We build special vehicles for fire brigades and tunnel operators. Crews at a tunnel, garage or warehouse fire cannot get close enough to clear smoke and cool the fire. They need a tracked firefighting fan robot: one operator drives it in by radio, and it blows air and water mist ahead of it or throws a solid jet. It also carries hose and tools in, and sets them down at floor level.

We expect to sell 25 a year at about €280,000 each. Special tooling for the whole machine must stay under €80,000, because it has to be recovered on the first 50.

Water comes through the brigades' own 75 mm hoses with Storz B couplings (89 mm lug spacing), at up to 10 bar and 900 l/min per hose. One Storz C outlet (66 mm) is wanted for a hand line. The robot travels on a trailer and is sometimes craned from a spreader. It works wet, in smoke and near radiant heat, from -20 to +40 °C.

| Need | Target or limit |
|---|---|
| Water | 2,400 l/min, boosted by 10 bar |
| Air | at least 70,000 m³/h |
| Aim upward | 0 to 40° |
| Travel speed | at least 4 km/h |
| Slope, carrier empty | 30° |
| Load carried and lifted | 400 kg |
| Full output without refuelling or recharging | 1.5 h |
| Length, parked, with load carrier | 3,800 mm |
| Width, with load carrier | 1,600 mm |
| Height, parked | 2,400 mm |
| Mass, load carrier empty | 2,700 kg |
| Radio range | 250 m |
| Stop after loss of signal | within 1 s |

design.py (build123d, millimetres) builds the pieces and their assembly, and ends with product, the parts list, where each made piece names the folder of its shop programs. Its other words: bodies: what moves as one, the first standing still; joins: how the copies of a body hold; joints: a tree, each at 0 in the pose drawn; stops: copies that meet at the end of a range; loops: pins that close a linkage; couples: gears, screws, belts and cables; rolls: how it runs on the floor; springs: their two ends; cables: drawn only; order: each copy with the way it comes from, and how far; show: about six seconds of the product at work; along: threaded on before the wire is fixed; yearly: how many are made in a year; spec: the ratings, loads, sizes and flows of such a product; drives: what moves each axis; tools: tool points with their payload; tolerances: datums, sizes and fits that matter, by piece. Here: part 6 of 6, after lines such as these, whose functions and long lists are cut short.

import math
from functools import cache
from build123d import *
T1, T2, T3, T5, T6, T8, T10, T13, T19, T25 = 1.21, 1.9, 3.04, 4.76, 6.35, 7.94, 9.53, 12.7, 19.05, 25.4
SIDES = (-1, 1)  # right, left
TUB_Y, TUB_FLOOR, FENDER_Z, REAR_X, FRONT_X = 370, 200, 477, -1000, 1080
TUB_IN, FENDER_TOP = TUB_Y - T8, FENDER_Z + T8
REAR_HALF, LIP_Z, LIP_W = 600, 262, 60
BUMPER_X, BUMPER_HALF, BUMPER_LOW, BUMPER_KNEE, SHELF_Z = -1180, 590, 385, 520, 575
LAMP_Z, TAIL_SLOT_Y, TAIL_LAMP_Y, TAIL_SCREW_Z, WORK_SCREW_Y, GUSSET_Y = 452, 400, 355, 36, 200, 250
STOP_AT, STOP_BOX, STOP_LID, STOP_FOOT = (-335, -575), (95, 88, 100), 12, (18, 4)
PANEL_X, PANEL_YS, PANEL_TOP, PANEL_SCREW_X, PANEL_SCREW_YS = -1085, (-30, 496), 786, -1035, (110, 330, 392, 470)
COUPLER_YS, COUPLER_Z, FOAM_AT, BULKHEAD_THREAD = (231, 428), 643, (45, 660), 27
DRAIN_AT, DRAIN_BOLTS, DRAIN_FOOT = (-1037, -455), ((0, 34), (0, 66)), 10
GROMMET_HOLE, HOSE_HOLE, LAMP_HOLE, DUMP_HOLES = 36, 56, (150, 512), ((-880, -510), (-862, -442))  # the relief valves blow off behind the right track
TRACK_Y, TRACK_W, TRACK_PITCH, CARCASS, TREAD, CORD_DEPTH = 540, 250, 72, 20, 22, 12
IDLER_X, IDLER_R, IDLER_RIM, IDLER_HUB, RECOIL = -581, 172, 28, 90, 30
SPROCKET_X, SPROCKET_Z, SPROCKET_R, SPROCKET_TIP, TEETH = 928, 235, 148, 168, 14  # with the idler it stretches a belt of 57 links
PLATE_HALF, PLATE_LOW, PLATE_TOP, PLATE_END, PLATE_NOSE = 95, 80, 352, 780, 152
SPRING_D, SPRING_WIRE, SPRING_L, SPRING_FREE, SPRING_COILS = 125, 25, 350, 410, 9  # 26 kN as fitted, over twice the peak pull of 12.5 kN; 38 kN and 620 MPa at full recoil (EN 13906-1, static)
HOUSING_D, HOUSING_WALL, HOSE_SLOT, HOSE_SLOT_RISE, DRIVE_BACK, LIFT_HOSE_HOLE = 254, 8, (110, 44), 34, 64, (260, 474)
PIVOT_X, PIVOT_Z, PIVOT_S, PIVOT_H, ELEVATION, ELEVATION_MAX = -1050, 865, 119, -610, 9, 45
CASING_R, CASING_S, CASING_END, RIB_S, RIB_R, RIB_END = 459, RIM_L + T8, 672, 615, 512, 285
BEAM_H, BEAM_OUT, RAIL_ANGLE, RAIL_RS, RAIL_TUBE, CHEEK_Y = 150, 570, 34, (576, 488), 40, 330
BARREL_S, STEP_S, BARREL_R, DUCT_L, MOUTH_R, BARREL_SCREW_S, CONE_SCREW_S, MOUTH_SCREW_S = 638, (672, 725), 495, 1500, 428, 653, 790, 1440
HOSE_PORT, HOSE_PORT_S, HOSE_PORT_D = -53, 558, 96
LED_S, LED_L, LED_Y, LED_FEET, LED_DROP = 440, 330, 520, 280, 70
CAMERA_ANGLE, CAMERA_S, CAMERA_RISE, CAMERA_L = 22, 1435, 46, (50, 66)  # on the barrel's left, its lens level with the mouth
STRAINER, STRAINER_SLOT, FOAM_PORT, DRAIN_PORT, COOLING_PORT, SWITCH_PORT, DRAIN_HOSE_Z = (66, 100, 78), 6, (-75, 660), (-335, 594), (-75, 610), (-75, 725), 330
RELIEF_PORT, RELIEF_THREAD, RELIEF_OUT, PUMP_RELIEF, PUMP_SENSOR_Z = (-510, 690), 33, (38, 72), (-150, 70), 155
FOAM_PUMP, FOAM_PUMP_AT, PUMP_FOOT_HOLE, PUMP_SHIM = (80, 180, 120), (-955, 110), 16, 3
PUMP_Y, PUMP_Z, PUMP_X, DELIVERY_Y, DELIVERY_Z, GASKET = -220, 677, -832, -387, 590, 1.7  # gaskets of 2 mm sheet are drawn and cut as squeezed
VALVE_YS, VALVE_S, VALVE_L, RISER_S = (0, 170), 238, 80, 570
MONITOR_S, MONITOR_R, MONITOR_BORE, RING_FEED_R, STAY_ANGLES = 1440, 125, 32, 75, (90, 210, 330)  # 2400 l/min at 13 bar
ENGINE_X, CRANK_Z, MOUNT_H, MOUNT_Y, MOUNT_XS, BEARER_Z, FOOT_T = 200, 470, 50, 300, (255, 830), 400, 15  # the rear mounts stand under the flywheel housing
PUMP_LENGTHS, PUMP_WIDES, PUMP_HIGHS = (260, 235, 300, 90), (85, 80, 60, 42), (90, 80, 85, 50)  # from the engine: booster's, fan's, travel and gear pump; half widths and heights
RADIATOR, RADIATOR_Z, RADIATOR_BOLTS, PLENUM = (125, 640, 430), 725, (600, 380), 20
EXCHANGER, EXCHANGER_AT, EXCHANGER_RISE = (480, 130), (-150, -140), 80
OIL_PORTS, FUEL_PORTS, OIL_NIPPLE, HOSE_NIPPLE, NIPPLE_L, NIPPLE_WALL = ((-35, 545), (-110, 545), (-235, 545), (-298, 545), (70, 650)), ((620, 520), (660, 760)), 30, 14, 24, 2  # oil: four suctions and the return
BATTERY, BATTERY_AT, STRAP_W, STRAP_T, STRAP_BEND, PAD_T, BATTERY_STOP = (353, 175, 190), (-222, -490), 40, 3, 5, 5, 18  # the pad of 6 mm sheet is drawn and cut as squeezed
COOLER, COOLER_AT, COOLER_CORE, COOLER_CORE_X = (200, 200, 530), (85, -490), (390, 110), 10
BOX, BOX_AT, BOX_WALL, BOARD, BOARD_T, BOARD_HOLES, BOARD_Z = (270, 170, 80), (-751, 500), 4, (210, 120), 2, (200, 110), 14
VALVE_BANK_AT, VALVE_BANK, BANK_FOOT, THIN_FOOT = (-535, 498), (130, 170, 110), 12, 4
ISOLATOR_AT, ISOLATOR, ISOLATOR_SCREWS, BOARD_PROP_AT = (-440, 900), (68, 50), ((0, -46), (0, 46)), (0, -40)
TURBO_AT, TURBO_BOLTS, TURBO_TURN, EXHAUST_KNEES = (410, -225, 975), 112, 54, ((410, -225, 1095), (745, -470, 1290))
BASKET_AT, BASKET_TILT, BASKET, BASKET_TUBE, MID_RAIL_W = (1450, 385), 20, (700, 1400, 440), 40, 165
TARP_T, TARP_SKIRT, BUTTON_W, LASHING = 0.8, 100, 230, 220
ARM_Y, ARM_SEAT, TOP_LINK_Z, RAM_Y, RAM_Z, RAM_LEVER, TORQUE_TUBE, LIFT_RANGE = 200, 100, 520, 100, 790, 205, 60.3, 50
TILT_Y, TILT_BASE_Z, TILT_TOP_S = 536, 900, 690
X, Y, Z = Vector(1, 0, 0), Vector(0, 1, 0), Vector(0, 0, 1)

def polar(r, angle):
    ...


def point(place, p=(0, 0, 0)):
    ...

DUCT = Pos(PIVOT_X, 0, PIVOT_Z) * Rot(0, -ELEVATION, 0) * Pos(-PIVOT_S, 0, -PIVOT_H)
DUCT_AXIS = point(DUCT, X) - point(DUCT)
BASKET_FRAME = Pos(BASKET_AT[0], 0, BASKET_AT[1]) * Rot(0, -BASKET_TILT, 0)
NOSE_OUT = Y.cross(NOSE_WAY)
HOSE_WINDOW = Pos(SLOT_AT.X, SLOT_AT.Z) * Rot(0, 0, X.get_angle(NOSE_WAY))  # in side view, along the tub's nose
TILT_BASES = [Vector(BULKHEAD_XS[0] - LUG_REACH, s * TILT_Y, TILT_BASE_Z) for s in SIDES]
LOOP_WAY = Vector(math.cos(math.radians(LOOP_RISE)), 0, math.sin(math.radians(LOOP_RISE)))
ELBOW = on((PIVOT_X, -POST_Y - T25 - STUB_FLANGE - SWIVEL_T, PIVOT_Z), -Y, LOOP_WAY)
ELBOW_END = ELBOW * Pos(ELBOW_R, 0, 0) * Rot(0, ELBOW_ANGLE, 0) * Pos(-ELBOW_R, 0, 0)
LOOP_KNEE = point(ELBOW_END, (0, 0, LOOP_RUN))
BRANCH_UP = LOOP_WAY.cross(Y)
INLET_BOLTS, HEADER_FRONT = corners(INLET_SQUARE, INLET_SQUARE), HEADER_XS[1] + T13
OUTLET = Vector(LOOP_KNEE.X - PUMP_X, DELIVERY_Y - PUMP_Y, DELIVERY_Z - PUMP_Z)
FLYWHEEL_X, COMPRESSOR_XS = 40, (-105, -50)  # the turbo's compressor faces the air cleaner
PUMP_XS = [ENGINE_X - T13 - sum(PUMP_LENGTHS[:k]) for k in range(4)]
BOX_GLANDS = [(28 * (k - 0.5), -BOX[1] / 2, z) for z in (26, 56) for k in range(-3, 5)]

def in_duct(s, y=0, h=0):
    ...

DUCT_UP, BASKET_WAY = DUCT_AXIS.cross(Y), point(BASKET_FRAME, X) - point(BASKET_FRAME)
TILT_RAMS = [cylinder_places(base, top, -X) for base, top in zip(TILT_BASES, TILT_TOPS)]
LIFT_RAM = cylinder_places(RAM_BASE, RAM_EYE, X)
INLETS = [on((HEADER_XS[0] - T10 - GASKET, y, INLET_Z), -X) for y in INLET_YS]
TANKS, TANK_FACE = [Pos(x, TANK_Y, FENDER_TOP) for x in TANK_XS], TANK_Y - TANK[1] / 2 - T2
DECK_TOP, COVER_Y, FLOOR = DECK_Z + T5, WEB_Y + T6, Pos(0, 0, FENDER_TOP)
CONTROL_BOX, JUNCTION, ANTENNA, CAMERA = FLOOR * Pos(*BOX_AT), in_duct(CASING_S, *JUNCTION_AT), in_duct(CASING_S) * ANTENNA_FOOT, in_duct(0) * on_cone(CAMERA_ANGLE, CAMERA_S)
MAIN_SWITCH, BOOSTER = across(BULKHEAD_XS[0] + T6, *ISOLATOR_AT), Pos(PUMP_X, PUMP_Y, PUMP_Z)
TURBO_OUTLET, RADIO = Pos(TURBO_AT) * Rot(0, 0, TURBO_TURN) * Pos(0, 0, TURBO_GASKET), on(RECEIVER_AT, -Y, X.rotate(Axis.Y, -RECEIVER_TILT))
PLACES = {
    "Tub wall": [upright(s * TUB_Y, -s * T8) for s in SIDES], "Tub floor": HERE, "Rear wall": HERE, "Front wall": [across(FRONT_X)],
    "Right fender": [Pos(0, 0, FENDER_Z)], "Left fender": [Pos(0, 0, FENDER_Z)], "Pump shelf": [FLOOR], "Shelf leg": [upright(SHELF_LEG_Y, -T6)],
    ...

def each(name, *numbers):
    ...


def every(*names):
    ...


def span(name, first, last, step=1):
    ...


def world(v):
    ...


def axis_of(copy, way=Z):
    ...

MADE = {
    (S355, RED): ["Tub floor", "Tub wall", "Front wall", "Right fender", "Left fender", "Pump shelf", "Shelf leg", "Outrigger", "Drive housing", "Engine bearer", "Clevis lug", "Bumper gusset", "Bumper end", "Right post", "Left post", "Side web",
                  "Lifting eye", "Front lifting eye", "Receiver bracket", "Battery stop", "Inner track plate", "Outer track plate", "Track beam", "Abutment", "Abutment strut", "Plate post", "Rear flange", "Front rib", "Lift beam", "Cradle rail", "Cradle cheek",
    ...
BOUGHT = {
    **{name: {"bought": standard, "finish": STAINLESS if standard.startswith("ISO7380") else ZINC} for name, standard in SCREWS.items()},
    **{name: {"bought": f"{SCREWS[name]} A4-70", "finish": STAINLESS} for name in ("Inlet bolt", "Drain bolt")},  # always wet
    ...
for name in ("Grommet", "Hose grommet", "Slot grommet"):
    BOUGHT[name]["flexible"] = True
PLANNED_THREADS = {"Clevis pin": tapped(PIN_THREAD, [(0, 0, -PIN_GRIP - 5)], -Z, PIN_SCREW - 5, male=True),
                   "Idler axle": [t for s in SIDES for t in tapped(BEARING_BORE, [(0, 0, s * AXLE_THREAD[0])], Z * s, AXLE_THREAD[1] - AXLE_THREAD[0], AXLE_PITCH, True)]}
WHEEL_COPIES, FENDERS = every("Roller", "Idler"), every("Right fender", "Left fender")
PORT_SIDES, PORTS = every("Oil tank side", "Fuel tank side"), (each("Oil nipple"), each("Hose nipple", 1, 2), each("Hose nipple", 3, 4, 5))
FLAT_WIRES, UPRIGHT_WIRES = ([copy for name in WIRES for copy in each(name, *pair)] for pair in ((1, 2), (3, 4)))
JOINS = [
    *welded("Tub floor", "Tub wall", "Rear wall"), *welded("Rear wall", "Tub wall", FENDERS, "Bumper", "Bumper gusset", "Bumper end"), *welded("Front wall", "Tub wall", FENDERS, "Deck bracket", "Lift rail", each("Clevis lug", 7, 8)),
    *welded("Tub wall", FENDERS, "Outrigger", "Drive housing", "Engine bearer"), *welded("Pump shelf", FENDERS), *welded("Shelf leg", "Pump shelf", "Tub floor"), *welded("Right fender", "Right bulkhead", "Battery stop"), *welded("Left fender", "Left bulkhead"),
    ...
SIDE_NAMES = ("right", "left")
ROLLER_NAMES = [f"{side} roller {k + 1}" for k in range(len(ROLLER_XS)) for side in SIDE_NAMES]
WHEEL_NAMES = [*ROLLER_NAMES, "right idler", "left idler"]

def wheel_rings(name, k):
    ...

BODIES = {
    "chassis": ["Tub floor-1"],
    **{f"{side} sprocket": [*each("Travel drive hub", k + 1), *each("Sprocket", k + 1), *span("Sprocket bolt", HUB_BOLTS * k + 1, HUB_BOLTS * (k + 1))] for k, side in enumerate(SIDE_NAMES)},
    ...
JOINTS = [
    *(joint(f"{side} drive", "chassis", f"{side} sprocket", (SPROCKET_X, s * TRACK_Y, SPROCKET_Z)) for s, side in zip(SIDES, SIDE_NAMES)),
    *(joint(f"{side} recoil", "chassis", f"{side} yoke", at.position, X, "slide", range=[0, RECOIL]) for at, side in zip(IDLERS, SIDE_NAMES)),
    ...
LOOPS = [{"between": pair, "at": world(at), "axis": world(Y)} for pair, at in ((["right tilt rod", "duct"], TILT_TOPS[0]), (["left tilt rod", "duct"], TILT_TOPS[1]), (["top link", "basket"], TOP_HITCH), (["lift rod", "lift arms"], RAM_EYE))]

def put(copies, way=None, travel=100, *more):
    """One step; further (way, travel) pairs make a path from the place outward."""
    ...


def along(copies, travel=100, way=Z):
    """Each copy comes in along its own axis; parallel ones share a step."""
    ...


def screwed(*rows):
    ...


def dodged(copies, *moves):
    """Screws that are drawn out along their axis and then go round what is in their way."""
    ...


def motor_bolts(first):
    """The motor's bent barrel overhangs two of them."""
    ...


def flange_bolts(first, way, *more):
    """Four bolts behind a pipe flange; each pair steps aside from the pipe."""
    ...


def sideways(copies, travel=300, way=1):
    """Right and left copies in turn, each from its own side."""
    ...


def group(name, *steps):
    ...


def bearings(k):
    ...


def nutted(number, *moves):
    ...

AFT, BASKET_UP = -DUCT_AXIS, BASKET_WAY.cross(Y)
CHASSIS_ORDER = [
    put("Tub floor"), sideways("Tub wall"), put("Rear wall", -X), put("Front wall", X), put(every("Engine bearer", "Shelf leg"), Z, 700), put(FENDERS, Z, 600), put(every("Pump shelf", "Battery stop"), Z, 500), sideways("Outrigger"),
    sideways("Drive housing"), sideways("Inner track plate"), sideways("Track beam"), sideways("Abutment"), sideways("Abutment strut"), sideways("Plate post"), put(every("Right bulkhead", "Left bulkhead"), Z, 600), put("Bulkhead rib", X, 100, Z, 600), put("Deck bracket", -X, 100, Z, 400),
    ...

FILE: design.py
TRACK_ORDER = [
    put("Grommet", X, 20), along("Hose grommet", 20), sideways("Slot grommet", 20, -1),
    *(put([f"Travel drive case-{k + 1}", f"Travel drive hub-{k + 1}"], Y * s, 320) for k, s in enumerate(SIDES)), screwed("Drive bolt"), sideways("Sprocket"), screwed("Sprocket bolt"),
    sideways("Slide rail"), screwed("Rail screw"), sideways(each("Idler guide", 1, 2)), screwed(span("Guide bolt", 5, 8)),
    *(group(f"{side} yoke", put(each("Yoke plate", k + 1)), put(wheel_rings("Yoke arm", k), -X))
      + group(f"{side} idler", put(each("Idler", k + 1)), along(each("Idler sleeve", k + 1)), bearings(8 + k))
      + group(f"{side} tensioner", put([f"Grease cylinder-{k + 1}", f"Spring rod-{k + 1}"]), put(each("Recoil spring", k + 1), -X, 380), put(f"@{side} yoke", -X),  # a press holds the spring for the bolt
              screwed(each("Yoke bolt", k + 1)), put(f"@{side} idler", -X, 260), along(each("Idler axle", k + 1), 200), along(wheel_rings("Axle nut", k), 35)) + put(f"@{side} tensioner", Y * s, 300)
      + dodged(wheel_rings("Adjuster bolt", k), Y * s, 300) for k, (s, side) in enumerate(zip(SIDES, SIDE_NAMES))),
    *(group(name, put(each("Roller", k + 1)), along(each("Roller axle", k + 1), 200), bearings(k)) + put(f"@{name}", -Z, 200) for k, name in enumerate(ROLLER_NAMES)), screwed("Inner axle bolt"),
    [{"put": each("Rubber track"), "in_place": "wound"}],  # endless: levered over the wheels with the grease let out
    sideways(each("Idler guide", 3, 4)), sideways("Outer track plate"), screwed("Outer axle bolt", span("Guide bolt", 1, 4)),
]
POWER_ORDER = [
    *(group(f"tank {k + 1}", put(each("Tank shell", k + 1)), put(each("Tank floor", k + 1), -Z), put([PORT_SIDES[k]], -Y), put(PORTS[k], -Y), put("Tank baffle", Y, 300) if k == 0 else [],
            put(each("Tank side", k + 1), Y), put(each("Filler neck", k + 1), Z)) for k in range(2)),
    put("@tank 1", Z, 600), put("@tank 2", X, 52, Z, 600), screwed("Tank bolt"), put("Battery", Z, 20, Y, 300, Z, 600),
    group("battery strap", put("Battery strap"), put("Battery pad", -Z, 220)), put("@battery strap", Z, 600), put("Oil cooler", Z, 600), put("Valve bank", Z, 16, -Y, 300, Z, 600),
    group("controller", put("Control box"), put("Board prop", Z), put("Control board", Z), screwed("Board screw"), put("Control box lid", Z), screwed("Lid screw")), put("@controller", Z, 600),
    put(every("Isolator body", "Isolator knob"), X, 20, Y, 300, Z, 600), dodged(each("Isolator screw"), Y, 300, Z, 600),
    put("Radiator", Z, 600), screwed("Radiator bolt"), put("Engine mount", Z, 700), screwed("Mount base bolt"), put("Heat exchanger", Z, 900), screwed("Exchanger bolt"),
    group("strut", put("Pump strut"), put("Strut foot", X), put("Strut pad", Z)),
    group("power pack", put("Diesel engine"), put("Flywheel coupling", -X), screwed("Coupling bolt"), put("Pump plate", -X), screwed("Housing bolt"),
          *(put(pump, -X) + dodged(each("Pump bolt", k, k + 1), Y, 400) + dodged(each("Pump bolt", k + 2, k + 3), -Y, 400) for pump, k in (("Piston pump", 1), ("Fan piston pump", 5))),
          put("Travel pump", -X), screwed(each("Pump bolt", 9, 10)), put("Gear pump", -X), screwed("Gear pump bolt"), put("@strut", -Z), screwed("Strut foot bolt", "Strut pad bolt")), put("@power pack", Z, 900), screwed("Mount bolt"),
    put("Air cleaner", Z), screwed("Cleaner bolt"), put("Belt guard", Z, 400), screwed("Belt guard screw"),
    group("stack", put("Exhaust stack"), put(["Stack shield ring-2"], -Z, 1150), put("Stack shield", -Z, 1150), put(["Stack shield ring-1"], -Z, 450)),
    group("down pipe", put("Exhaust pipe"), *([{"put": [copy], "along": "Exhaust pipe-1"}] for copy in ("Pipe shield ring-2", "Pipe shield-1", "Pipe shield ring-1")), put("Turbo flange", -Z)),
    group("exhaust", put("Silencer"), put("Exhaust bellows", Z), put("@down pipe", Z), put("@stack", -Y, 200)), put("Turbo gasket", Z), put("@exhaust", Z, 700), screwed("Turbo bolt", "Fender bolt", "Valve bank bolt"),
    put("Suction gasket", X, 30), group("booster", put(every("Water pump casing", "Water pump impeller")), put(every("Pump motor case", "Pump motor shaft"), X), motor_bolts(5)),
    put("Pump shim", Z, 700), put("@booster", X, 3, Z, 600), dodged(each("Suction bolt", 1, 4), Y, 70, Z, 500), dodged(each("Suction bolt", 2, 3), -Y, 70, Z, 500),
    put(each("Pump washer", 1, 2), Z, 15, -X, 6, Z, 600), put(each("Pump washer", 3, 4), Z, 15, -X, 8, Z, 600), screwed("Pump foot bolt"), put("Pressure sensor", Z, 20), put("Foam pump", Z, 500), screwed("Foam pump bolt"), put("Inlet relief valve", X, 14, X + Z, 60, Z, 300),
    put("Pressure switch", X, 14, Z, 500), along("Inlet gasket"), along("Strainer", 120), along("Hose inlet"), screwed("Inlet bolt"), put("Drain valve", -Z), screwed("Drain bolt"),
    put(every("Tail lamp", "Work lamp"), X, 10, -Z, 150, -X, 200), screwed("Lamp screw"),
    group("rear panel", put("Rear panel"), put("Panel strap", X), put("Coupler panel", -X), screwed("Strap screw"),
          along(every("Long coupler", "Short coupler", "Foam inlet"), 40), along("Bulkhead nut", 30)), put("@rear panel", -X, 200), screwed("Panel screw"),
    put("Radio receiver", -Y, 300), screwed("Receiver screw"),
]
DUCT_ORDER = [
    group("pivot", put("Water manifold"), along("Cross tube"), along("Pivot collar"), put("Valve stub", DUCT_AXIS), put(each("Valve flange", 1, 2), DUCT_AXIS)),
    group("motor mount", put("Motor sleeve"), put("Motor plate", AFT), along("Guide vane", 100, Y), along("Vane lug", 30)),
    group("nozzle ring", put("Ring back"), put(every("Ring inner band", "Ring outer band"), DUCT_AXIS), put("Ring face", DUCT_AXIS), put("Ring feed pipe", AFT), put("Ring feed flange", AFT),
          put("Monitor pipe", AFT), put(["Valve flange-3"], AFT), put("Monitor nozzle", DUCT_AXIS), along("Ring stay", 500, Y), *(put([lug], AFT, 10, axis_of(lug), 600) for lug in each("Barrel lug")),
          put("Mist nozzle", DUCT_AXIS, 12)),
    group("rotor", put("Fan hub"), put("Blade dowel", DUCT_AXIS, 30), put("Fan blade", DUCT_AXIS), put("Clamp ring", DUCT_AXIS), screwed("Blade bolt"), put("Hub spacer", AFT), put("Hub cap", AFT), screwed("Hub cap screw")),
    group("barrel", put("Barrel"), along("Barrel strap", 60, -X), screwed("Cone screw"), along("Camera", 20), put("Camera screw", axis_of("Camera screw-1"), 50, DUCT_AXIS, 200)),
    group("guard", put("Guard ring"), put(FLAT_WIRES, AFT, 20), put(UPRIGHT_WIRES, AFT, 20)),
    group("rim", put("Intake rim"), put("Rim spacer", DUCT_AXIS, 140), put("Small reflector", AFT, 20)),
    group("duct", put("Fan casing"), put("Rear flange", AFT), put("@motor mount", DUCT_AXIS, 400), screwed("Vane bolt"), sideways("Front rib"), sideways("Lift beam"), sideways("Cradle cheek"), sideways("Cradle rail"),
          put("Tilt lug", -DUCT_UP, 60, DUCT_AXIS, 200), put("@pivot", AFT, 250),  # the last weld: the collars are now bored in line, and the duct is painted
          along("Pivot bush", 50), put(every("Fan motor case", "Fan motor shaft"), DUCT_AXIS, 500), motor_bolts(1), along("Parallel key", 20),
          put("@rotor", AFT, 200), put("Hub washer", AFT), screwed("Hub bolt"), put("@rim", AFT, 200), put("@guard", AFT), screwed("Guard screw"),
          put(each("Flange gasket", 1, 2), DUCT_AXIS, 30), put("Selector valve", DUCT_AXIS, 10, -DUCT_UP, 250), flange_bolts(1, -DUCT_UP), flange_bolts(5, -DUCT_UP), put(each("Flange gasket", 3, 4), DUCT_AXIS, 30),
          put("@nozzle ring", DUCT_AXIS, 500), flange_bolts(9, -DUCT_UP), flange_bolts(13, -DUCT_UP), along("Barrel shim", 10), put("@barrel", DUCT_AXIS, 900), along("Barrel washer", 10), screwed("Barrel screw", "Mouth screw"),
          put("Junction box", DUCT_AXIS, 20, -Y, 200), put("Antenna", DUCT_AXIS, 150), screwed("Foot screw"), sideways("LED bar"), screwed("LED screw")),
    put("@duct", DUCT_UP, 700),
    *(group(f"{side} stub", put(each("Stub axle", k + 1)), [{"put": each("Swivel ring", k + 1), "in_place": "opened"}]) + put(f"@{side} stub", Y * s, 70) for k, (s, side) in enumerate(zip(SIDES, SIDE_NAMES))),
    group("stub cap", put("Stub cap"), [{"put": each("Spigot ring", 2), "in_place": "opened"}]), put("@stub cap", Y, 30), screwed("Stub cap screw"), put(["Flange gasket-5"], -Y, 30),
    group("loop", put("Loop pipe"), put("Delivery flange", Y), put("Swivel elbow", -axis_of("Swivel elbow-1", point(ELBOW.inverse() * ELBOW_END, Z) - point(ELBOW.inverse() * ELBOW_END))), put("Swivel flange", Y),
          put("Branch pipe", BRANCH_UP), put(every("Outlet valve body", "Outlet valve wheel"), -LOOP_WAY), [{"put": each("Spigot ring", 1), "in_place": "opened"}]),
    put("@loop", -Y, 20, Z, 130, X, 140, Z, 385, -Y, 400), screwed("Swivel screw"), flange_bolts(17, Z, 30, -Y, 300), put("Delivery relief valve", -Y, 14, X, 120, -Y, 300),
    group("right deck", put("Right deck"), along("Hood nut", 10), put(every("Stop station", "Stop mushroom"), Z), screwed("Stop screw")),
    put("@right deck", Z, 30, -Y, 300), put("Left deck", Z, 20, Y, 300), screwed("Deck screw", "Stop foot screw"),
    *([{**put([f"Tilt cylinder barrel-{k + 1}", f"Tilt cylinder rod-{k + 1}"], Z, 170, Y * s, 300)[0], "turn": {"at": world(TILT_BASES[k]), "axis": world(Y), "angle": 9}}]
      + put(each("Clevis pin", k + 1), Y * s, 86, -Z, 60, Y * s, 200) + put(each("Pin nut", k + 1), Y * -s, 30, -Z, 100, Y * s, 400) + put(each("Pin nut", k + 7), -DUCT_UP, 70, AFT, 40, Y * s, 200) + along(each("Clevis pin", k + 7), 88)
      for k, s in enumerate(SIDES)),
]
LIFT_ORDER = [
    group("top link", put("Top link"), along(span("Eye bush", 9, 12), 20)), put("@top link", X, 150), nutted(5, X, 200), put(every("Lift cylinder barrel", "Lift cylinder rod"), X, 200), nutted(6),
    group("lift arms", put("Torque tube"), put("Lift lever", Y, 200), sideways("Lift arm"), along(span("Eye bush", 1, 8), 20)), put("@lift arms", NOSE_OUT, 150),
    nutted(3, -Z, 200), nutted(4, -Z, 200), nutted(9, -Z, 200),
    group("basket", put(["Basket long rail-1"]), put(each("Basket side rail", 1, 3), BASKET_WAY), put(["Basket long rail-3"], BASKET_WAY), put("Basket post", BASKET_UP), put("Basket mid rail", -BASKET_WAY),
          put(each("Basket long rail", 2, 4), BASKET_UP), put(each("Basket side rail", 2, 4), BASKET_UP), put("Basket panel", BASKET_UP, 450), put("Basket tray", BASKET_UP, 450), put("Basket divider", BASKET_UP, 450),
          sideways("Basket button"), put(every("Head pad", "Head tie"), -BASKET_WAY),
          put("Head post", -BASKET_WAY), put(every("Head bar", "Hitch beam"), -BASKET_WAY), put("Head pin", BASKET_UP), put("Hitch lug", -BASKET_WAY)),
    put("@basket", BASKET_WAY, 250), nutted(10, -Z, 300), nutted(11, -Z, 300), nutted(12), put("Basket cover", BASKET_UP, 550),
]
COVER_ORDER = [
    *(put([copy], Z, 50, X * s, 45, -Y, 300) for copy, s in zip(each("Stack stay"), (1, -1))), put("Stay washer", Z, 10), screwed("Stay screw"),
    put("Cooler hood", Z, 10, -Y, 300), screwed("Hood screw"), put("Filler cap", Z, 30), sideways("Side cover"), screwed("Cover screw"), along("Reflector", 10),
]

# Supply rails
#   12 V battery 100 Ah and alternator 150 A, isolator in the earth lead: starter 3 kW on 70 mm2; radiator fan 67 A on 16 mm2 and oil cooler fans 18 A, each on its own fuse and thermostat;
#     control board 20 A at J1, on one round cable 2 x 2.5 mm2. A strap earths the engine to the tub.
#   12 V lamps, 10 A fuse, switch Q4, terminal J4: two LED bars, camera, work lamp and two tail lamps.
#   12 V coils, 10 A fuse, through the master switch Q2 and Q3, the stop button at J2 and the radio receiver's stop relays at J3, which open on the operator's stop and 0.5 s after the signal is lost:
#     sixteen high-side switches at J5 to J20, 1 A each, nine on at most. Each coil returns to earth, so a lead that chafes through starts nothing; the controller reads every output back, and opens
#     the master switch if one is high when it is off or low when it is on. J5 to J8 travel pump, J9 its brake valve, J10 fan's pump, J11 booster's pump through the header's pressure switch,
#     J12 to J19 valve bank (duct, lift, mist, monitor, rear couplers, foam pump), J20 engine run relay. The track brakes are released only while J9 is on. Without this rail the pumps centre,
#     the brakes close and the engine stops.
#   12 V bus, 2 A fuse, J22: CAN to the radio receiver and the engine; J23, J24: speed pickups of both track drives and the fan, and the delivery pressure sensor. 5 V, 0.5 A from U1: controller and
#     transceiver; J21 programs it.
# Oil, engine at 2400 rpm: three closed circuits. The travel pump gives each track motor 45 l/min, one piston pump the booster's motor 144 l/min at 260 bar, the other the fan's 103 l/min at 230 bar.
#   Their charge pumps draw 17, 29 and 22 l/min (0.9 m/s at most in the 26 bores), keep the low sides at 22 bar and flush through the cases; when a pump centres, its cross-port relief brakes the
#   motor, the fan's in 1.5 s. The gear pump gives the valve bank 18 l/min. All 86 l/min return through the air cooler and the heat exchanger, behind the tank's baffle, and dwell 32 s in its 46 l.
#   The controller holds the sum to the engine's 115 kW.
# Heat: with the fan alone, 10 kW from the oil and 35 kW from the coolant go to the air; with the booster, 60 l/min of its water takes 25 and 50 kW more and returns to the header.
# Water: 2400 l/min through the monitor, 400 through the ring; the controller slows the booster to hold 16 bar, and the relief valves guard header and delivery. Foam: up to 25 l/min of concentrate,
#   pumped into the header. Air: 78,000 m3/h at 165 km/h on 35 kW. All routes

def cable(d, *legs, finish="black rubber"):  # clips, lugs and hose fittings are left out
    """Each leg is a body and the corners of the route on it; between two legs the cable hangs free."""
    through = []
    for body, *points in legs:
        points = [Vector(p) for p in points]
        ways = [(b - a).normalized() for a, b in zip(points, points[1:])]
        stops = [(points[0], ways[0])]
        for p, u, v in zip(points[1:], ways, ways[1:]):
            half, r = math.radians(u.get_angle(v)) / 2, 3.5 * d
            if half > 0.01:
                middle = (p + (v - u).normalized() * r * (1 / math.cos(half) - 1), (u + v).normalized())
                stops += [(p - u * r * math.tan(half), u), *[middle] * (half > 0.5), (p + v * r * math.tan(half), v)]
        through += [[body, world(p), world(way)] for p, way in (*stops, (points[-1], ways[-1]))]
    return {"d": d, "finish": finish, "through": through}


def local(place, *points):
    return [point(place, p) for p in points]


def from_box(k, row, lane, *inside):
    """From a terminal of the board, out through a gland, as far as y = lane."""
    x, y, z = BOX_GLANDS[3 + k + 8 * row]
    inside = [*inside, (x, -10, z)] if row else inside  # the upper row's leads come over the coil terminals
    return ["chassis", *local(CONTROL_BOX, *inside, (x, y + 28, z), (x, lane - BOX_AT[1], z))]


def gland_x(k):
    return BOX_AT[0] + BOX_GLANDS[3 + k][0]


def to_drive(side, lane, along, rise):
    """Forward under the engine's bearers, and through the tub wall into the back of a travel drive."""
    x, z, _ = point(HOSE_WINDOW, (along, rise))
    return [(230, side * lane, z), (x, side * lane, z), (x, side * (TRACK_Y - PLATE_HALF - DRIVE_BACK), z)]


def round_flange(r, s, *angles):
    return local(in_duct(CASING_S + s), *(polar(r, a) for a in angles))


def over_pivot(y, top=850):
    """The ends of a loop that sags in front of the cross tube."""
    return [(-620, y, 700), (-620, y, top), (-690, y, top), (-700, y, top - 50)], local(DUCT, (205, y, -640), (205, y, -560), (CASING_S + 14, y, -520))


LOW_Z, HIGH_Z = (FENDER_TOP + BOX_GLANDS[k][2] for k in (0, -1))
LAMP_TERMINAL, SENSOR_TERMINAL, PLUS, MINUS = (-108, 30, 36), (108, 28, 36), *(point(PLACES["Battery"][0], (s * 140, 50, BATTERY[2] + 18)) for s in (1, -1))
EARTH = point(MAIN_SWITCH, (ISOLATOR[0] / 2, 0, 26))
PORT_X, HEM_W = HEADER_FRONT + NIPPLE_L, BASKET[2] - TARP_SKIRT + 8
BOOST_X, FAN_X, TRAVEL_X, GEAR_X = (x - length / 2 for x, length in zip(PUMP_XS, PUMP_LENGTHS))  # the pumps' middles
(BOOST_Y, FAN_Y, TRAVEL_Y, GEAR_Y), (BOOST_TOP, FAN_TOP) = PUMP_WIDES, (CRANK_Z + high + 40 for high in PUMP_HIGHS[:2])
COOLER_Y, SHELL_Z, SHELL_XS = COOLER_AT[1] + COOLER[1] / 2, TUB_FLOOR + T6 + EXCHANGER_RISE, [EXCHANGER_AT[0] + s * EXCHANGER[0] / 2 for s in SIDES]
OIL_IN_X, OIL_OUT_X = SHELL_XS[1] - 20, EXCHANGER_AT[0] - 48
FOAM_XS, RADIATOR_BACK = [FOAM_PUMP_AT[0] + s * FOAM_PUMP[0] / 2 for s in SIDES], FRONT_X - RADIATOR[0] + 30
BLOW_OFFS = [point(PLACES[name][0], (RELIEF_OUT[0], 0, RELIEF_OUT[1])) for name in ("Inlet relief valve", "Delivery relief valve")]
BANK_Y, BANK_TOP, LAMP_BACK = VALVE_BANK_AT[1] - VALVE_BANK[1] / 2, FENDER_TOP + VALVE_BANK[2], BUMPER_X + T6 + 45
CABLES = [
    cable(14, ["chassis", PLUS, PLUS + Z * 70, (PLUS.X, 315, 730), (420, 315, 560), (420, 242, 560)], finish="red rubber"),
    cable(14, ["chassis", MINUS, MINUS + Z * 50, *local(MAIN_SWITCH, (0, -90, 34), (0, -ISOLATOR[0] / 2, 34))]),
    cable(14, ["chassis", EARTH, EARTH + Y * 70, (-200, -335, 880), (255, -320, 545), (255, -215, 545)]), cable(12, ["chassis", (560, -130, 270), (560, -250, 270), (560, -250, TUB_FLOOR + T6)]),
    cable(9, [*from_box(-3, 1, 115, (-104, 4, 18), (-104, 4, 56))[:3], *from_box(-3, 1, 115)[2:], (-560, 115, HIGH_Z), (-490, 115, 690), (EARTH.X, 115, 760), (EARTH.X, -300, 765), (EARTH.X, -360, EARTH.Z - 20), EARTH - Z * 20]),
    cable(4, ["chassis", EARTH + Vector(12, 0, -20), EARTH + Vector(12, 20, -20), (-340, -386, 800), (-130, -386, 790), (-130, PLUS.Y, 790), (-130, PLUS.Y, PLUS.Z - 8), PLUS - X * 9 - Z * 8], finish="red rubber"),  # its red core

    cable(8, ["chassis", PLUS - Y * 9 - Z * 8, PLUS - Y * 50 - Z * 8, (PLUS.X, COOLER_AT[1], 820), (PLUS.X, COOLER_Y - 22, 840), (COOLER_AT[0] - COOLER[0] / 2, COOLER_Y - 22, 840)]),
    cable(10, ["chassis", (915, 215, 720), (RADIATOR_BACK, 215, 720)]),
    cable(7, [*from_box(-3, 0, 240, (-100, -22, 19)), (-560, 240, LOW_Z), (-290, 240, 830), (-290, -300, 830), (*STOP_AT, 830), (*STOP_AT, DECK_TOP)]),
    cable(9, [*from_box(-2, 0, 255), (-640, 255, LOW_Z), (-560, 170, 580), (TRAVEL_X - 65, 70, 650), (TRAVEL_X - 65, 15, 650), (TRAVEL_X - 65, 15, 595)]),
    *(cable(6, ["chassis", (TRAVEL_X + s * 65, -8, 595), (TRAVEL_X + s * 65, -8, 625), (TRAVEL_X + s * 13, -8, 625)]) for s in SIDES),
    cable(5, ["chassis", (HEADER_FRONT + 50, *SWITCH_PORT), (-870, *SWITCH_PORT), (-830, -20, 700), (BOOST_X - 20, -20, 700), (BOOST_X - 20, -20, BOOST_TOP)]),
    cable(6, [*from_box(-1, 0, 270), (-590, 270, LOW_Z), (-440, 160, 625), (FAN_X, 160, 625), (FAN_X, 0, 625), (FAN_X, 0, FAN_TOP)]),
    cable(6, [*from_box(0, 0, 285), (-560, 285, LOW_Z), (-470, 222, 660), (-195, 130, 695), (BOOST_X - 60, 130, 695), (BOOST_X - 60, 10, 695), (BOOST_X, 10, 650), (BOOST_X, 10, BOOST_TOP)]),
    cable(10, [*from_box(1, 0, 355, (30, -44, 19)), (-660, 355, 630), (-573, 355, 630), (-573, 418, 630)]),
    cable(8, [*from_box(3, 0, 365, (77, -45, 19)), (-640, 365, 505), (230, 365, 505), (330, 365, 700), (430, 300, 700), (430, 155, 700)]),
    cable(7, [*from_box(2, 0, 375, (-100, -36, 19), (-60, 10, 42), (42, 10, 42)), (gland_x(2) + 40, 375, 600), (-640, 375, 665), (-470, 350, 680), (-470, 350, 900), (-470, -340, 900), (-660, -440, 900), *local(RADIO, (60, -110, 30), (60, -28, 30))]),
    cable(7, [*from_box(4, 0, 368, (100, -24, 19)), (-610, 368, 600), (-455, 335, 670), (-455, 335, 915), (-455, -330, 915), (-660, -424, 915), *local(RADIO, (30, -110, 14), (30, -28, 14))]),
    cable(5, ["chassis", *local(RADIO, (85, -28, 70), (85, -80, 70)), (-740, -480, 860)], ["duct", *over_pivot(-480)[1], *round_flange(612, 2, 216, 206, 196, 184, 172, 160, 148, 138.7)]),
    cable(7, [*from_box(-2, 1, 370, LAMP_TERMINAL), (gland_x(-2), 370, 620), *over_pivot(395)[0]],
          ["duct", *over_pivot(395)[1], *round_flange(478, 14, -40, -28, -16, -4), *local(DUCT, (CASING_S + 14, LED_Y, 80), (LED_S - LED_L / 2, LED_Y, 80))]),
    cable(7, [*from_box(-1, 1, 200, LAMP_TERMINAL), (-660, 75, 575), (-585, 50, 575), (-585, -90, 575), (-540, -150, 530), (-540, -385, 530), *over_pivot(-385, 950)[0]],
          ["duct", *over_pivot(-385)[1], *round_flange(478, 14, 220, 208, 196), *local(JUNCTION, (20, -28, 30), (10, -28, 55), (10, -28, 85))]),
    cable(7, ["duct", *local(DUCT, (LED_S - LED_L / 2, -LED_Y - 10, 80), (210, -LED_Y - 10, 80), (210, -LED_Y - 10, 20), (CASING_S + 85, -LED_Y - 10, 20))]),
    cable(5, ["duct", *local(DUCT, (LED_S, LED_Y + 26, 80), (LED_S, BEAM_OUT + 14, 80), (LED_S, BEAM_OUT + 14, BEAM_H + 18), (LED_S, 450, BEAM_H + 18)),
              *local(in_duct(0), (*polar(CASING_R + 12, CAMERA_ANGLE), STEP_S[0] - 10), (*polar(BARREL_R + 7, CAMERA_ANGLE), STEP_S[1] - 4)),
              *local(CAMERA, (-200, 0, 4), (-110, 0, CAMERA_RISE), (-CAMERA_L[0], 0, CAMERA_RISE))]),
    cable(7, [*from_box(0, 1, 150, LAMP_TERMINAL), (-900, *LAMP_HOLE), (-1060, *LAMP_HOLE), (-1075, 150, LAMP_Z), (LAMP_BACK, 150, LAMP_Z)]),
    *(cable(5, ["chassis", (LAMP_BACK + 1, s * 195, LAMP_Z), (-1075, s * 195, LAMP_Z), (-1075, s * TAIL_LAMP_Y, LAMP_Z), (LAMP_BACK - 10, s * TAIL_LAMP_Y, LAMP_Z)]) for s in SIDES),
    cable(3, ["chassis", *local(CONTROL_BOX, (104, 8, 18), (108, 8, 36), SENSOR_TERMINAL)]),
    cable(5, [*from_box(1, 1, 305, SENSOR_TERMINAL), (gland_x(1), 305, 640), *over_pivot(305)[0]],
          ["duct", *local(DUCT, (205, 305, -640), (205, 305, -440), (HOSE_PORT_S, 300, -440), (HOSE_PORT_S, 300, -290), (600, 300, -180), (605, 110, 70), (400, 110, 70), (400, 50, 0))]),
    *(cable(5, [*from_box(k, 1, lane, SENSOR_TERMINAL), (-555, lane, HIGH_Z), (-555, lane, 235), (-530, s * 345, 235), (-400, s * 345, 270), (-300, s * 345, 290), *to_drive(s, 345, 0, 16)]) for s, k, lane in ((-1, 2, 320), (1, 3, 335))),
    cable(5, [*from_box(4, 1, 350, SENSOR_TERMINAL), (-640, 340, 690), (-640, -90, 690), (-640, -120, 917), *local(PLACES["Pressure sensor"][0], (0, 0, 85), (0, 0, 50))]),

    *(cable(20, ["chassis", (x, s * TRAVEL_Y, 410), (x, s * lane, 410), *to_drive(s, lane, along, 0)]) for s in SIDES for x, lane, along in ((TRAVEL_X + 100, 275, 12), (TRAVEL_X + 40, 300, -12))),
    *(cable(8, ["chassis", *((TRAVEL_X - 14, s * y, z) for y, z in ((30, 578), (90, 578), (90, 375), (325, 375), (325, 237))), *to_drive(s, 325, -33, -6)]) for s in SIDES),  # brake release
    *(cable(10, ["chassis", (TRAVEL_X - 60, s * TRAVEL_Y, 410), (TRAVEL_X - 60, s * 250, 410), (TRAVEL_X - 60, s * 250, 290), *to_drive(s, 250, 33, -4)]) for s in SIDES),  # case drains
    *(cable(38, ["chassis", (-417, port, 622), (-260, y, 530), (x, y, 448), (x, -BOOST_Y, 448)]) for port, y, x in ((-195, -230, BOOST_X - 92), (-245, -280, BOOST_X - 45))),
    *(cable(25, ["chassis", (port, FAN_Y, low), (port, 276, low), (x, 276, low), (x, 276, z), (-560, 276, z - 0.5 * (x + 560))],
            ["duct", *local(DUCT, (rear, 276, -660), (rear, 276, h), (s, 276, h), (s, 276, -300), *end)])
      for port, low, x, z, rear, h, s, end in ((FAN_X + 80, 442, -400, 770, 205, -490, 543, ((552, 150, -70), (462, 52, -48))), (FAN_X + 35, 474, -335, 845, 237, -522, 573, ((573, 215, 20), (425, 52, -25))))),
    *(cable(32, ["chassis", (x, TANK_FACE - NIPPLE_L, z), (x, 230, z), (x, half, 498)]) for (x, z), half in zip(OIL_PORTS[:2], PUMP_WIDES)),
    cable(32, ["chassis", *((OIL_PORTS[2][0], y, OIL_PORTS[2][1]) for y in (TANK_FACE - NIPPLE_L, 215)), (TRAVEL_X + 73, 135, 525), (TRAVEL_X + 73, TRAVEL_Y, 525)]),
    cable(32, ["chassis", *((OIL_PORTS[3][0], y, z) for y, z in ((TANK_FACE - NIPPLE_L, OIL_PORTS[3][1]), (190, OIL_PORTS[3][1]), (190, 280))), (GEAR_X, 0, 280), (GEAR_X, 0, CRANK_Z - PUMP_HIGHS[3])]),
    cable(10, ["chassis", (-500, -220, 725), (-500, -220, 790), (-420, -120, 720), (FAN_X - 70, -100, 620), (FAN_X - 70, -20, 610), (FAN_X - 70, -20, FAN_TOP - 40)]),
    cable(10, ["chassis", (TRAVEL_X + 28, TRAVEL_Y, 480), (TRAVEL_X + 28, 200, 480), (-320, 200, 880), (-370, 276, 875), (-560, 276, 822)],
          ["duct", *local(DUCT, (266, 276, -660), (266, 276, -554), (598, 276, -554), (598, 276, -330), (640, 230, -120), (620, 90, 125), (350, 30, 125), (350, 12, 46))]),
    *(cable(d, ["chassis", (a, -start, 500), (a, -175, 500), (b, -175, 500), (b, -end, 500)]) for d, a, start, b, end in ((19, TRAVEL_X + 70, TRAVEL_Y, FAN_X - 55, FAN_Y), (25, FAN_X + 40, FAN_Y, BOOST_X - 25, BOOST_Y))),  # case to case
    cable(32, ["chassis", (BOOST_X + 83, -BOOST_Y, 497), (BOOST_X + 83, COOLER_Y, 540)]),
    cable(16, ["chassis", (GEAR_X, GEAR_Y, CRANK_Z), (GEAR_X, 130, CRANK_Z), (-490, 200, CRANK_Z), (-490, 260, 570), (-490, BANK_Y, 570)]),
    cable(19, ["chassis", (-520, BANK_Y, 570), (-520, 345, 570), (-470, 200, 700), (-250, 60, 730), (-250, -280, 730), (20, -280, 600), (20, COOLER_Y, 600)]),
    cable(32, ["chassis", (OIL_IN_X, COOLER_Y, 650), (OIL_IN_X, EXCHANGER_AT[1], 650), (OIL_IN_X, EXCHANGER_AT[1], SHELL_Z + EXCHANGER[1] / 2)]),
    cable(32, ["chassis", (OIL_OUT_X, EXCHANGER_AT[1], SHELL_Z + EXCHANGER[1] / 2), (OIL_OUT_X, EXCHANGER_AT[1], OIL_PORTS[4][1]), *((OIL_PORTS[4][0], y, OIL_PORTS[4][1]) for y in (200, TANK_FACE - NIPPLE_L))]),
    *(cable(13, ["chassis", (x, BANK_Y, 580), (x, y + 150, 580), (x - 45, y, 620), (-800, y, SHELF_Z + 70), (FOAM_XS[1], y, SHELF_Z + 70)]) for x, y in ((-588, 180), (-568, 140))),
    *(cable(13, ["chassis", (-535, TILT_Y + k * 11, BANK_TOP), (-535, TILT_Y + k * 11, 680), (-600, TILT_Y + k * 11, 760)],
            ["left tilt barrel", *local(TILT_RAMS[1][0], (130, k * 11, 112), (215, k * 11, 112), (215, k * 11, 64))]) for k in SIDES),
    *(cable(13, ["chassis", (-535, 470 + k * 11, BANK_TOP), (-535, 470 + k * 11, 800 + k * 9), (-520 + k * 9, -380, 800 + k * 9), (-520 + k * 9, -TILT_Y + k * 11, 720), (-575, -TILT_Y + k * 11, 800)],
            ["right tilt barrel", *local(TILT_RAMS[0][0], (130, k * 11, 112), (215, k * 11, 112), (215, k * 11, 64))]) for k in SIDES),
    *(cable(13, ["chassis", (-555, BANK_Y, 535 + k * 9), (-555, 345, 535 + k * 9), (-440, 345, 535 + k * 9), (-300, 345, 615 + k * 9), (780, 345, 615 + k * 9), (930, LIFT_HOSE_HOLE[0], LIFT_HOSE_HOLE[1] + k * 9), (1165 - k * 9, LIFT_HOSE_HOLE[0], LIFT_HOSE_HOLE[1] + k * 9), (1165 - k * 9, LIFT_HOSE_HOLE[0], 560)],
            ["lift barrel", *local(LIFT_RAM[0], (85 + k * 10, 60, 54), (85 + k * 10, 18, 54))]) for k in SIDES),
    *(cable(8, ["chassis", (-535, port, BANK_TOP), (-535, port, z), (-590, 330, z), (-590, y + 85, z), (-680, y + 85, z)],
            ["duct", *local(DUCT, (205, y + 85, -640), (205, y + 85, h), (VALVE_S + 40, y + 85, h), (VALVE_S + 40, y + 48, h))])
      for port, z, y, h in ((425, 750, VALVE_YS[0], -490), (440, 765, VALVE_YS[1], -505))),
    *(cable(16, ["chassis", (-535, port, BANK_TOP), (-535, port, 740), (-700, port, 740), (-900, y, COUPLER_Z), (PANEL_X + 20, y, COUPLER_Z)]) for port, y in zip((502, 572), COUPLER_YS)),
    cable(40, ["chassis", (860, 125, 900), (RADIATOR_BACK, 270, 900)]), cable(40, ["chassis", (870, -155, 600), (RADIATOR_BACK, -270, 560)]), cable(60, ["chassis", (248, -145, 855), (TURBO_AT[0] + COMPRESSOR_XS[0], -200, 872)]),
    *(cable(16, ["chassis", (x, TANK_FACE - NIPPLE_L, z), (x, 155, z)]) for x, z in FUEL_PORTS),
    *(cable(25, ["chassis", (SHELL_XS[1], EXCHANGER_AT[1] - 30, SHELL_Z + k * 20), (140, EXCHANGER_AT[1] - 30, SHELL_Z + k * 20), (230, -215, SHELL_Z + k * 20), (x, -215, SHELL_Z + k * 20), (x, -215, 440), (x, -155, 500)])
      for k, x in ((1, 470), (-1, 515))),  # coolant
    cable(16, ["chassis", point(BOOSTER, (OUTLET.X, 148, -20)), (LOOP_KNEE.X, 100, PUMP_Z - 20), (LOOP_KNEE.X, 100, SHELL_Z + 25), (LOOP_KNEE.X, EXCHANGER_AT[1], SHELL_Z + 25), (SHELL_XS[0], EXCHANGER_AT[1], SHELL_Z + 25)]),
    cable(16, ["chassis", (SHELL_XS[0], EXCHANGER_AT[1], SHELL_Z - 25), (-865, EXCHANGER_AT[1], SHELL_Z - 25), (-865, *COOLING_PORT), (PORT_X, *COOLING_PORT)]),
    cable(16, ["chassis", (PANEL_X + 20, *FOAM_AT), (FOAM_XS[0], *FOAM_AT)]), cable(16, ["chassis", (FOAM_XS[1], *FOAM_AT), (-850, *FOAM_AT), (-850, *FOAM_PORT), (PORT_X, *FOAM_PORT)]),
    cable(30, ["chassis", BLOW_OFFS[0], (*DUMP_HOLES[0], FENDER_Z - 2)]), cable(30, ["chassis", BLOW_OFFS[1], (*DUMP_HOLES[1], BLOW_OFFS[1].Z), (*DUMP_HOLES[1], FENDER_Z - 2)]),
    cable(13, ["chassis", (PORT_X, *DRAIN_PORT), (-878, *DRAIN_PORT), (-878, DRAIN_PORT[0], DRAIN_HOSE_Z), (DRAIN_AT[0], DRAIN_PORT[0], DRAIN_HOSE_Z), (*DRAIN_AT, DRAIN_HOSE_Z), (*DRAIN_AT, LIP_Z)]),

    *(cable(5, ["basket", *local(BASKET_FRAME, *((BASKET[0] / 2 + k * LASHING / 2, s * (BASKET[1] / 2 + out), w) for k, out, w in ((-1, 6, HEM_W), (0, -28, BUTTON_W - 19), (1, 6, HEM_W))))]) for s in SIDES),  # cords of the cover
]

product = {
    "name": "Tracked firefighting fan robot",
    "yearly": 25,
    "pieces": {**{name: {"folder": name.lower().replace(" ", "_"), "material": material, "finish": finish, **({"threads": PLANNED_THREADS[name]} if name in PLANNED_THREADS else {})}
                  for (material, finish), names in MADE.items() for name in names}, **BOUGHT},
    "bodies": BODIES,
    "joins": JOINS,
    "joints": JOINTS,
    "loops": LOOPS,
    "stops": [{"joint": f"{side} recoil", "at": at, "between": [f"Spring rod-{k + 1}", f"Grease cylinder-{k + 1}"]} for k, side in enumerate(SIDE_NAMES) for at in (0, RECOIL)],
    "couples": [{"follows": name, "drive": f"{SIDE_NAMES[k % 2]} drive", "between": [WHEEL_COPIES[k], f"Sprocket-{k % 2 + 1}"], "belt": f"Rubber track-{k % 2 + 1}"} for k, name in enumerate(WHEEL_NAMES)],
    "rolls": {"along": world(X), "wheels": []},  # it runs on its tracks: no wheel touches the floor
    "springs": [{"copy": f"Recoil spring-{k + 1}", "from": [f"{side} yoke", world(at.position)], "to": ["chassis", world(at.position + X * SPRING_L)]} for k, (side, at) in enumerate(zip(SIDE_NAMES, PLACES["Recoil spring"]))],
    "drives": [
        *({"joint": f"{side} drive", "by": [f"Travel drive case-{k + 1}", f"Travel drive hub-{k + 1}"], "rated": 1200, "peak": 2000, "speed": 444, "brake": True} for k, side in enumerate(SIDE_NAMES)),
        {"joint": "elevation", "by": ["Tilt cylinder barrel-1", "Tilt cylinder rod-1"], "rated": 4600, "peak": 9200, "speed": 6, "brake": True},  # 25 and 50 bar, least lever 0.47 m; both cylinders push, one is named
        {"joint": "fan", "by": ["Fan motor case-1", "Fan motor shaft-1"], "rated": 135, "peak": 200, "speed": 15000},
        {"joint": "water pump", "by": ["Pump motor case-1", "Pump motor shaft-1"], "rated": 155, "peak": 200, "speed": 21000},
        {"joint": "lift", "by": ["Lift cylinder barrel-1", "Lift cylinder rod-1"], "rated": 5200, "peak": 6500, "speed": 12, "brake": True},  # 160 and 200 bar on the rod side, least lever 0.149 m
    ],
    "tools": [{"on": "Basket tray-1", "at": world(point(BASKET_FRAME, (BASKET[0] / 2, 0, BASKET_TUBE))), "payload_kg": 400}, {"on": "Monitor nozzle-1", "at": world(point(in_duct(DUCT_L))), "payload_kg": 0}],
    "tolerances": {"together": [["Fan hub", "Fan blade"]]},  # each blade is bolted on in a pitch jig, and its two dowel holes are reamed through blade and hub
    "cables": CABLES,
    "order": [step for steps in CHASSIS_ORDER + TRACK_ORDER + POWER_ORDER + DUCT_ORDER + LIFT_ORDER + COVER_ORDER for step in steps],
    "show": [{"move": {"roll": TEETH * TRACK_PITCH, "right drive": 360, "left drive": 360, "fan": 360, "water pump": 500}, "seconds": 1.5}, {"light": True, "seconds": 0.3}, {"move": {"lift": -LIFT_RANGE, "fan": 1080, "water pump": 1500}, "seconds": 1.3},
             {"move": {"elevation": ELEVATION_MAX - ELEVATION, "fan": 2520, "water pump": 3500}, "seconds": 1.7}, {"move": {"elevation": 0, "lift": 0, "fan": 3960, "water pump": 5500}, "seconds": 1.7}],
    "spec": {"grams": 2245000, "volts": 12,
             "flows": [{"of": "water", "bar": 16, "in": world(point(INLETS[2], (22, 0, 69))), "out": world(point(in_duct(MONITOR_S + 85))), "bore": 10}]},
}
